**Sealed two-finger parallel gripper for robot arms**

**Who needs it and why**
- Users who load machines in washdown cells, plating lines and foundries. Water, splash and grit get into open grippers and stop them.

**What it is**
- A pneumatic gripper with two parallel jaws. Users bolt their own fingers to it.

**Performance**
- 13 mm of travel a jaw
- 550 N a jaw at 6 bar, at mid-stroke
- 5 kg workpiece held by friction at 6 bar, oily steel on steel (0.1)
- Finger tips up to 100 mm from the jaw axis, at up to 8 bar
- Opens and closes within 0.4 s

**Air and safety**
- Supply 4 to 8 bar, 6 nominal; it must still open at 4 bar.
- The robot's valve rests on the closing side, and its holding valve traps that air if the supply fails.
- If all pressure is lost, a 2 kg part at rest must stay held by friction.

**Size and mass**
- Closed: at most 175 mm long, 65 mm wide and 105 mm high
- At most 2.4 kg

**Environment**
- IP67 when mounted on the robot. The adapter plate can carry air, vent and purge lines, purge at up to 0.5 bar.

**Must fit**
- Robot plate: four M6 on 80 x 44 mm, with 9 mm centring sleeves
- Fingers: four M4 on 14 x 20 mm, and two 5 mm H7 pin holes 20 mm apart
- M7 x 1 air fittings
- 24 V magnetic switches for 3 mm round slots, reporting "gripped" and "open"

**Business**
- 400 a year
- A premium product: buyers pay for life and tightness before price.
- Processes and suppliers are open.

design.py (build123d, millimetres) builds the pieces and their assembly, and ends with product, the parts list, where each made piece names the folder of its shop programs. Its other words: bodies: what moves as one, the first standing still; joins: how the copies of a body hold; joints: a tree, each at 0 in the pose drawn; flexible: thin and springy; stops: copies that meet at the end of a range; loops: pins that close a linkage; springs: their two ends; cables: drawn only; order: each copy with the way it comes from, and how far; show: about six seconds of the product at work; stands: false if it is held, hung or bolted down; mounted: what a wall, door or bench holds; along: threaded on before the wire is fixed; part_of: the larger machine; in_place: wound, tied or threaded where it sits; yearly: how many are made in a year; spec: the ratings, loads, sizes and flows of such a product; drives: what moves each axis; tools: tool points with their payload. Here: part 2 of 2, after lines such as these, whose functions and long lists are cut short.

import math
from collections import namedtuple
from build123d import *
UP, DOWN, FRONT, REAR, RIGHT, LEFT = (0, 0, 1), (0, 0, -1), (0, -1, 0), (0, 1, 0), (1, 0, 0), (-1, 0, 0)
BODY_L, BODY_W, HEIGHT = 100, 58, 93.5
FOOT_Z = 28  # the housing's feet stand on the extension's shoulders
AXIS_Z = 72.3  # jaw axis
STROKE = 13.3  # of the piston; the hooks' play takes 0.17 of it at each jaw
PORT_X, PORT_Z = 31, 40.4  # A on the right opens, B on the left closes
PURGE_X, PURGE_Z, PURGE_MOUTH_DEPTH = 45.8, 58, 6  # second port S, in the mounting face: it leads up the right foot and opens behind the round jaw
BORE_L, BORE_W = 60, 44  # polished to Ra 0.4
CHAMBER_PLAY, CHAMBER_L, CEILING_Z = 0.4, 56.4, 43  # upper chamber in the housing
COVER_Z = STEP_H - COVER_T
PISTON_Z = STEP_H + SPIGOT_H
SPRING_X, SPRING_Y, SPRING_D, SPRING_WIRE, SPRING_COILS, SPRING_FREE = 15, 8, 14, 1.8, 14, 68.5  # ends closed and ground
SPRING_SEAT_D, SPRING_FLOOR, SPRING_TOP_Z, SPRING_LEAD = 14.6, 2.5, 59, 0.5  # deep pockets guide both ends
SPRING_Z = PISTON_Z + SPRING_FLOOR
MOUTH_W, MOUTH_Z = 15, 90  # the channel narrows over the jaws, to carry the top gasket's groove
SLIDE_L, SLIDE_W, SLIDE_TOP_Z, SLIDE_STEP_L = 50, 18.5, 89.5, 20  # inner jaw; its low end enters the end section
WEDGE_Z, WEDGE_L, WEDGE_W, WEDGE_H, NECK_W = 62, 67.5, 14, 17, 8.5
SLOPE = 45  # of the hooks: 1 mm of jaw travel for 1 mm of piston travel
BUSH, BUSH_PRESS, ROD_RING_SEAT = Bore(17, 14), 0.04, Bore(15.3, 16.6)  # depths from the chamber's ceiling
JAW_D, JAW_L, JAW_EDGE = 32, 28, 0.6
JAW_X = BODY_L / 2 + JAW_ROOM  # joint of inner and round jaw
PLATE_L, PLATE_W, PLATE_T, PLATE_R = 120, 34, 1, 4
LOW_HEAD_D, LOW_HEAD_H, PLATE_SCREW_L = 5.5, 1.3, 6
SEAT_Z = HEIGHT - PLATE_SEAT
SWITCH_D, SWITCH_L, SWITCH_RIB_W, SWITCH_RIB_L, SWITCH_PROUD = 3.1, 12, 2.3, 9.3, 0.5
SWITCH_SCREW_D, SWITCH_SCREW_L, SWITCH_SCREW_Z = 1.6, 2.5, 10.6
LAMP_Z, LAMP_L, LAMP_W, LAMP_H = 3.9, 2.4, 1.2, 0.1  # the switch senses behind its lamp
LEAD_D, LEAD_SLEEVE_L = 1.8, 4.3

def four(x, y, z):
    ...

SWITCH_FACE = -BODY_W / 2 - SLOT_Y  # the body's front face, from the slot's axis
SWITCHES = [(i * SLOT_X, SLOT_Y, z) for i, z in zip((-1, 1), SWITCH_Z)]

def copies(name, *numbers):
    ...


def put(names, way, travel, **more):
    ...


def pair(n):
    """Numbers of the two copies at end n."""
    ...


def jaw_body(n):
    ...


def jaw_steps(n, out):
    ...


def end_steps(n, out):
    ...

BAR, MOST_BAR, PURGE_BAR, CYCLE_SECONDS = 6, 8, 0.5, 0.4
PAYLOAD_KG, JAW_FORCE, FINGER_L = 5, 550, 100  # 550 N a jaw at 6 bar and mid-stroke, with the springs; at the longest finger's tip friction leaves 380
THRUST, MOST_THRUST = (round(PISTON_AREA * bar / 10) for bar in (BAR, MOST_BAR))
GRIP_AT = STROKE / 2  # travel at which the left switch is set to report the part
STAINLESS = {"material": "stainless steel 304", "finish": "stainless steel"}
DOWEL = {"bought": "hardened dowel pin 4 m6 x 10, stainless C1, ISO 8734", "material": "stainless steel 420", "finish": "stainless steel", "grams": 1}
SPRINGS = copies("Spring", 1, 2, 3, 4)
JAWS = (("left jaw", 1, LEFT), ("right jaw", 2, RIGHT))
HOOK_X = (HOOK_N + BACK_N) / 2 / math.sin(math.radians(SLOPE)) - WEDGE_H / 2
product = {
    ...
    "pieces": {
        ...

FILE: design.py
        "Plate screw": {"bought": "extra-low-head socket screw M3 x 6, A2", "grams": 0.5, **STAINLESS,
                        "threads": [{"male": True, "d": 3, "pitch": 0.5, "from": [0, 0, 0], "to": [0, 0, -PLATE_SCREW_L]}]},
        # The four plugs are set in anaerobic thread sealant, which seals and locks them
        "Port plug": {"bought": "ISO4026 M5x4", **STAINLESS},
        "Base plug": {"bought": "ISO4026 M3x4", **STAINLESS},
        "Vent plug": {"bought": "ISO4026 M4x4", **STAINLESS},
        "Jaw dowel": DOWEL,
        "End dowel": DOWEL,
        "Foot dowel": DOWEL,
        "Magnet": {"bought": "MAGNET 3x8"},
        # The mass is that of the head alone, and the clamp screw comes with it
        "Switch": {"bought": "magnetic cylinder sensor for 3 mm round slot, PNP normally open, 10 to 30 V DC, 100 mA, IP67, with lead",
                   "material": "PA6", "finish": "#c9c9c9 plastic", "grams": 0.3,
                   "threads": [{"male": False, "d": SWITCH_SCREW_D, "pitch": 0.35, "from": [0, SWITCH_FACE, SWITCH_SCREW_Z], "to": [0, SWITCH_D / 2, SWITCH_SCREW_Z]}]},
        "Switch screw": {"bought": "ISO4026 M1.6x2.5", **STAINLESS},
    },
    "bodies": {
        "frame": ["Housing-1"],
        "piston": ["Piston-1", "Piston seal-1", "Guide band-1", "Piston rod-1", "Piston screw-1", "Seal washer-1", "Seal washer lip-1", "Wedge-1", "Wedge screw-1", "Magnet post-1", "Magnet-1"],
        **{name: jaw_body(n) for name, n, _ in JAWS},
    },
    "joins": [
        ["Rod bush-1", "Housing-1", "press"],
        *[[pin, "Housing-1", "press"] for pin in copies("Foot dowel", 1, 2)],
        *[[pin, f"End section-{n}", "press"] for n in (1, 2) for pin in copies("End dowel", *pair(n))],
        *[[pin, f"Inner jaw-{n}", "press"] for n in (1, 2) for pin in copies("Jaw dowel", *pair(n))],
        ["Magnet-1", "Magnet post-1", "glue"],
        *[[plug, seat, "glue"] for plug, seat in (("Vent plug-1", "Housing-1"), ("Port plug-1", "Extension-1"), ("Base plug-1", "Bottom cover-1"), ("Base plug-2", "Bottom cover-1"))],
    ],
    "joints": [
        {"name": "piston", "type": "slide", "on": "frame", "moves": "piston", "at": [0, 0, CEILING_Z + BUSH.depth / 2], "axis": list(UP), "range": [0, STROKE]},
        *[{"name": name, "type": "slide", "on": "frame", "moves": name, "at": [out[0] * (JAW_X - SLIDE_L / 2), 0, AXIS_Z], "axis": list(out), "range": [0, STROKE]} for name, _, out in JAWS],
    ],
    "loops": [{"between": [name, "piston"], "type": "slot", "at": [out[0] * HOOK_X, 0, WEDGE_Z + WEDGE_H / 2], "axis": list(REAR),
               "along": [-out[0] * math.cos(math.radians(SLOPE)), 0, math.sin(math.radians(SLOPE))]} for name, _, out in JAWS],
    "stops": [
        {"joint": "piston", "at": 0, "between": ["Piston-1", "Bottom cover-1"]},
        {"joint": "piston", "at": STROKE, "between": ["Piston-1", "Housing-1"]},
    ],
    "springs": [{"copy": name, "from": ["frame", [x, y, SPRING_TOP_Z]], "to": ["piston", [x, y, z]]} for name, (x, y, z) in zip(SPRINGS, four(SPRING_X, SPRING_Y, SPRING_Z))],
    "drives": [{"joint": "piston", "by": ["Extension-1", "Piston-1"], "rated": THRUST, "peak": MOST_THRUST, "speed": 2 * STROKE / CYCLE_SECONDS, "brake": False}],
    "tools": [{"on": f"Round jaw-{n}", "at": [out[0] * (JAW_X + JAW_L), 0, AXIS_Z], "payload_kg": PAYLOAD_KG} for _, n, out in JAWS],
    # Air: 4 to 8 bar from the robot's spring-return 5/2 valve to ports A (open) and B (close); at rest the valve feeds B.
    # The jaw channel breathes through port S in the base, which the robot's adapter plate pipes to a dry place or to purge air at 0.2 to 0.5 bar.
    # 24 V DC, 0.2 A from the robot's tool I/O: each switch has one three-core lead (+24 V, 0 V, signal to a digital input),
    # which runs down its slot and through the cover's notch; it is drawn only as far as the robot's flange
    # The robot's stop button drops the valve, which keeps B under pressure; if the supply fails, the robot's pressure-holding valve on B shuts the air in.
    "cables": [{"d": LEAD_D, "finish": "black rubber", "through": [["frame", [x, y, z - LEAD_SLEEVE_L], list(DOWN)], ["frame", [x, y, FOOT_Z], list(DOWN)], ["frame", [x, y, COVER_Z], list(DOWN)]]} for x, y, z in SWITCHES],
    "order": [
        {"put": ["Housing-1"]},
        put(["Rod ring-1"], DOWN, 40),
        put(["Rod bush-1"], DOWN, 40),
        put(copies("Foot dowel", 1, 2), DOWN, 15),
        # Each inner jaw slides up its hook; the three then enter the guide as one
        {"group": "slides", "steps": [
            {"put": ["Wedge-1"]},
            *[put([f"Inner jaw-{n}"], (out[0] * math.cos(math.radians(SLOPE)), 0, -math.sin(math.radians(SLOPE))), 55) for _, n, out in JAWS],
        ]},
        put(["@slides"], RIGHT, 105),
        {"group": "barrel", "steps": [{"put": ["Extension-1"]}, put(["Face ring-1", *copies("Passage ring", 1, 2, 5)], UP, 10)]},
        put(["@barrel"], DOWN, 20),
        put(copies("Extension screw", 1, 2, 3, 4), DOWN, 45),
        {"group": "piston", "steps": [
            {"put": ["Piston-1"]},
            put(["Piston seal-1"], DOWN, 15),  # stretched over the rim
            {"put": ["Guide band-1"], "in_place": "wound"},
            put(["Piston rod-1"], UP, 15),
            put(["Seal washer-1", "Seal washer lip-1"], DOWN, 15),
            put(["Piston screw-1"], DOWN, 30),
            put(["Magnet post-1"], UP, 10),
            put(["Magnet-1"], UP, 10),
        ]},
        put(SPRINGS, DOWN, 65),
        put(["@piston"], DOWN, 75),
        put(["Wedge screw-1"], UP, 55),
        {"group": "cover", "steps": [{"put": ["Bottom cover-1"]}, put(["Face ring-2", *copies("Passage ring", 3, 4)], UP, 10), put(copies("Base plug", 1, 2), DOWN, 10)]},
        put(["@cover"], DOWN, 15),
        put(copies("Cover screw", 1, 2, 3, 4), DOWN, 20),
        *[step for _, n, out in JAWS for step in jaw_steps(n, out)],
        *[step for _, n, out in JAWS for step in end_steps(n, out)],
        put(["Top gasket-1"], UP, 10),
        put(["Top plate-1"], UP, 10),
        put(copies("Plate screw", *range(1, 9)), UP, 15),
        put(["Port plug-1", "Vent plug-1"], FRONT, 15),
        put(copies("Switch", 1, 2), UP, 45),
        put(copies("Switch screw", 1, 2), FRONT, 10),
    ],
    "show": [
        {"move": {"piston": STROKE}, "seconds": 1.2},
        {"move": {"piston": GRIP_AT}, "seconds": 1},  # grips a part before the end of the stroke
        {"move": {"piston": STROKE}, "seconds": 1},
        {"move": {"piston": 0}, "seconds": 1.2},
        {"move": {"piston": STROKE}, "seconds": 0.8},
        {"move": {"piston": 0}, "seconds": 0.8},
    ],
    "stands": False,
    "mounted": ["Extension-1"],
    "part_of": "robot arm",
    "spec": {
        "size": [2 * (JAW_X + JAW_L), BODY_W + SWITCH_PROUD + LAMP_H, SEAT_Z + PLATE_T + LOW_HEAD_H],
        "grams": 2100,
        "volts": 24,  # of the switches
        "ip": 67,  # bolted to its adapter plate, with ports A, B and S piped
        "work": [{"drive": "piston", "by": "fluid", "out": name, "travel": STROKE, "newtons": JAW_FORCE, "rated": THRUST} for name, _, _ in JAWS],
        "loads": [{"in": "Extension-1", "bar": MOST_BAR}, *[
            {"on": f"Round jaw-{n}", "newtons": round(JAW_FORCE * MOST_BAR / BAR), "way": list(out), "at": [out[0] * (JAW_X + JAW_L), 0, AXIS_Z + FINGER_L]} for _, n, out in JAWS]],
        "flows": [
            {"of": "air", "bar": BAR, "in": [PORT_X, 2 - BODY_W / 2, PORT_Z], "out": [0, BORE_W / 2 - 0.7, PISTON_Z + 2], "bore": 2},
            {"of": "air", "bar": BAR, "in": [-PORT_X, 2 - BODY_W / 2, PORT_Z], "out": [0, BORE_W / 3, PORT_Z], "bore": 2},
            {"of": "air", "bar": PURGE_BAR, "in": [PURGE_X, 0, 2], "out": [0, 0, MOUTH_Z], "bore": 2},
        ],
    },
}
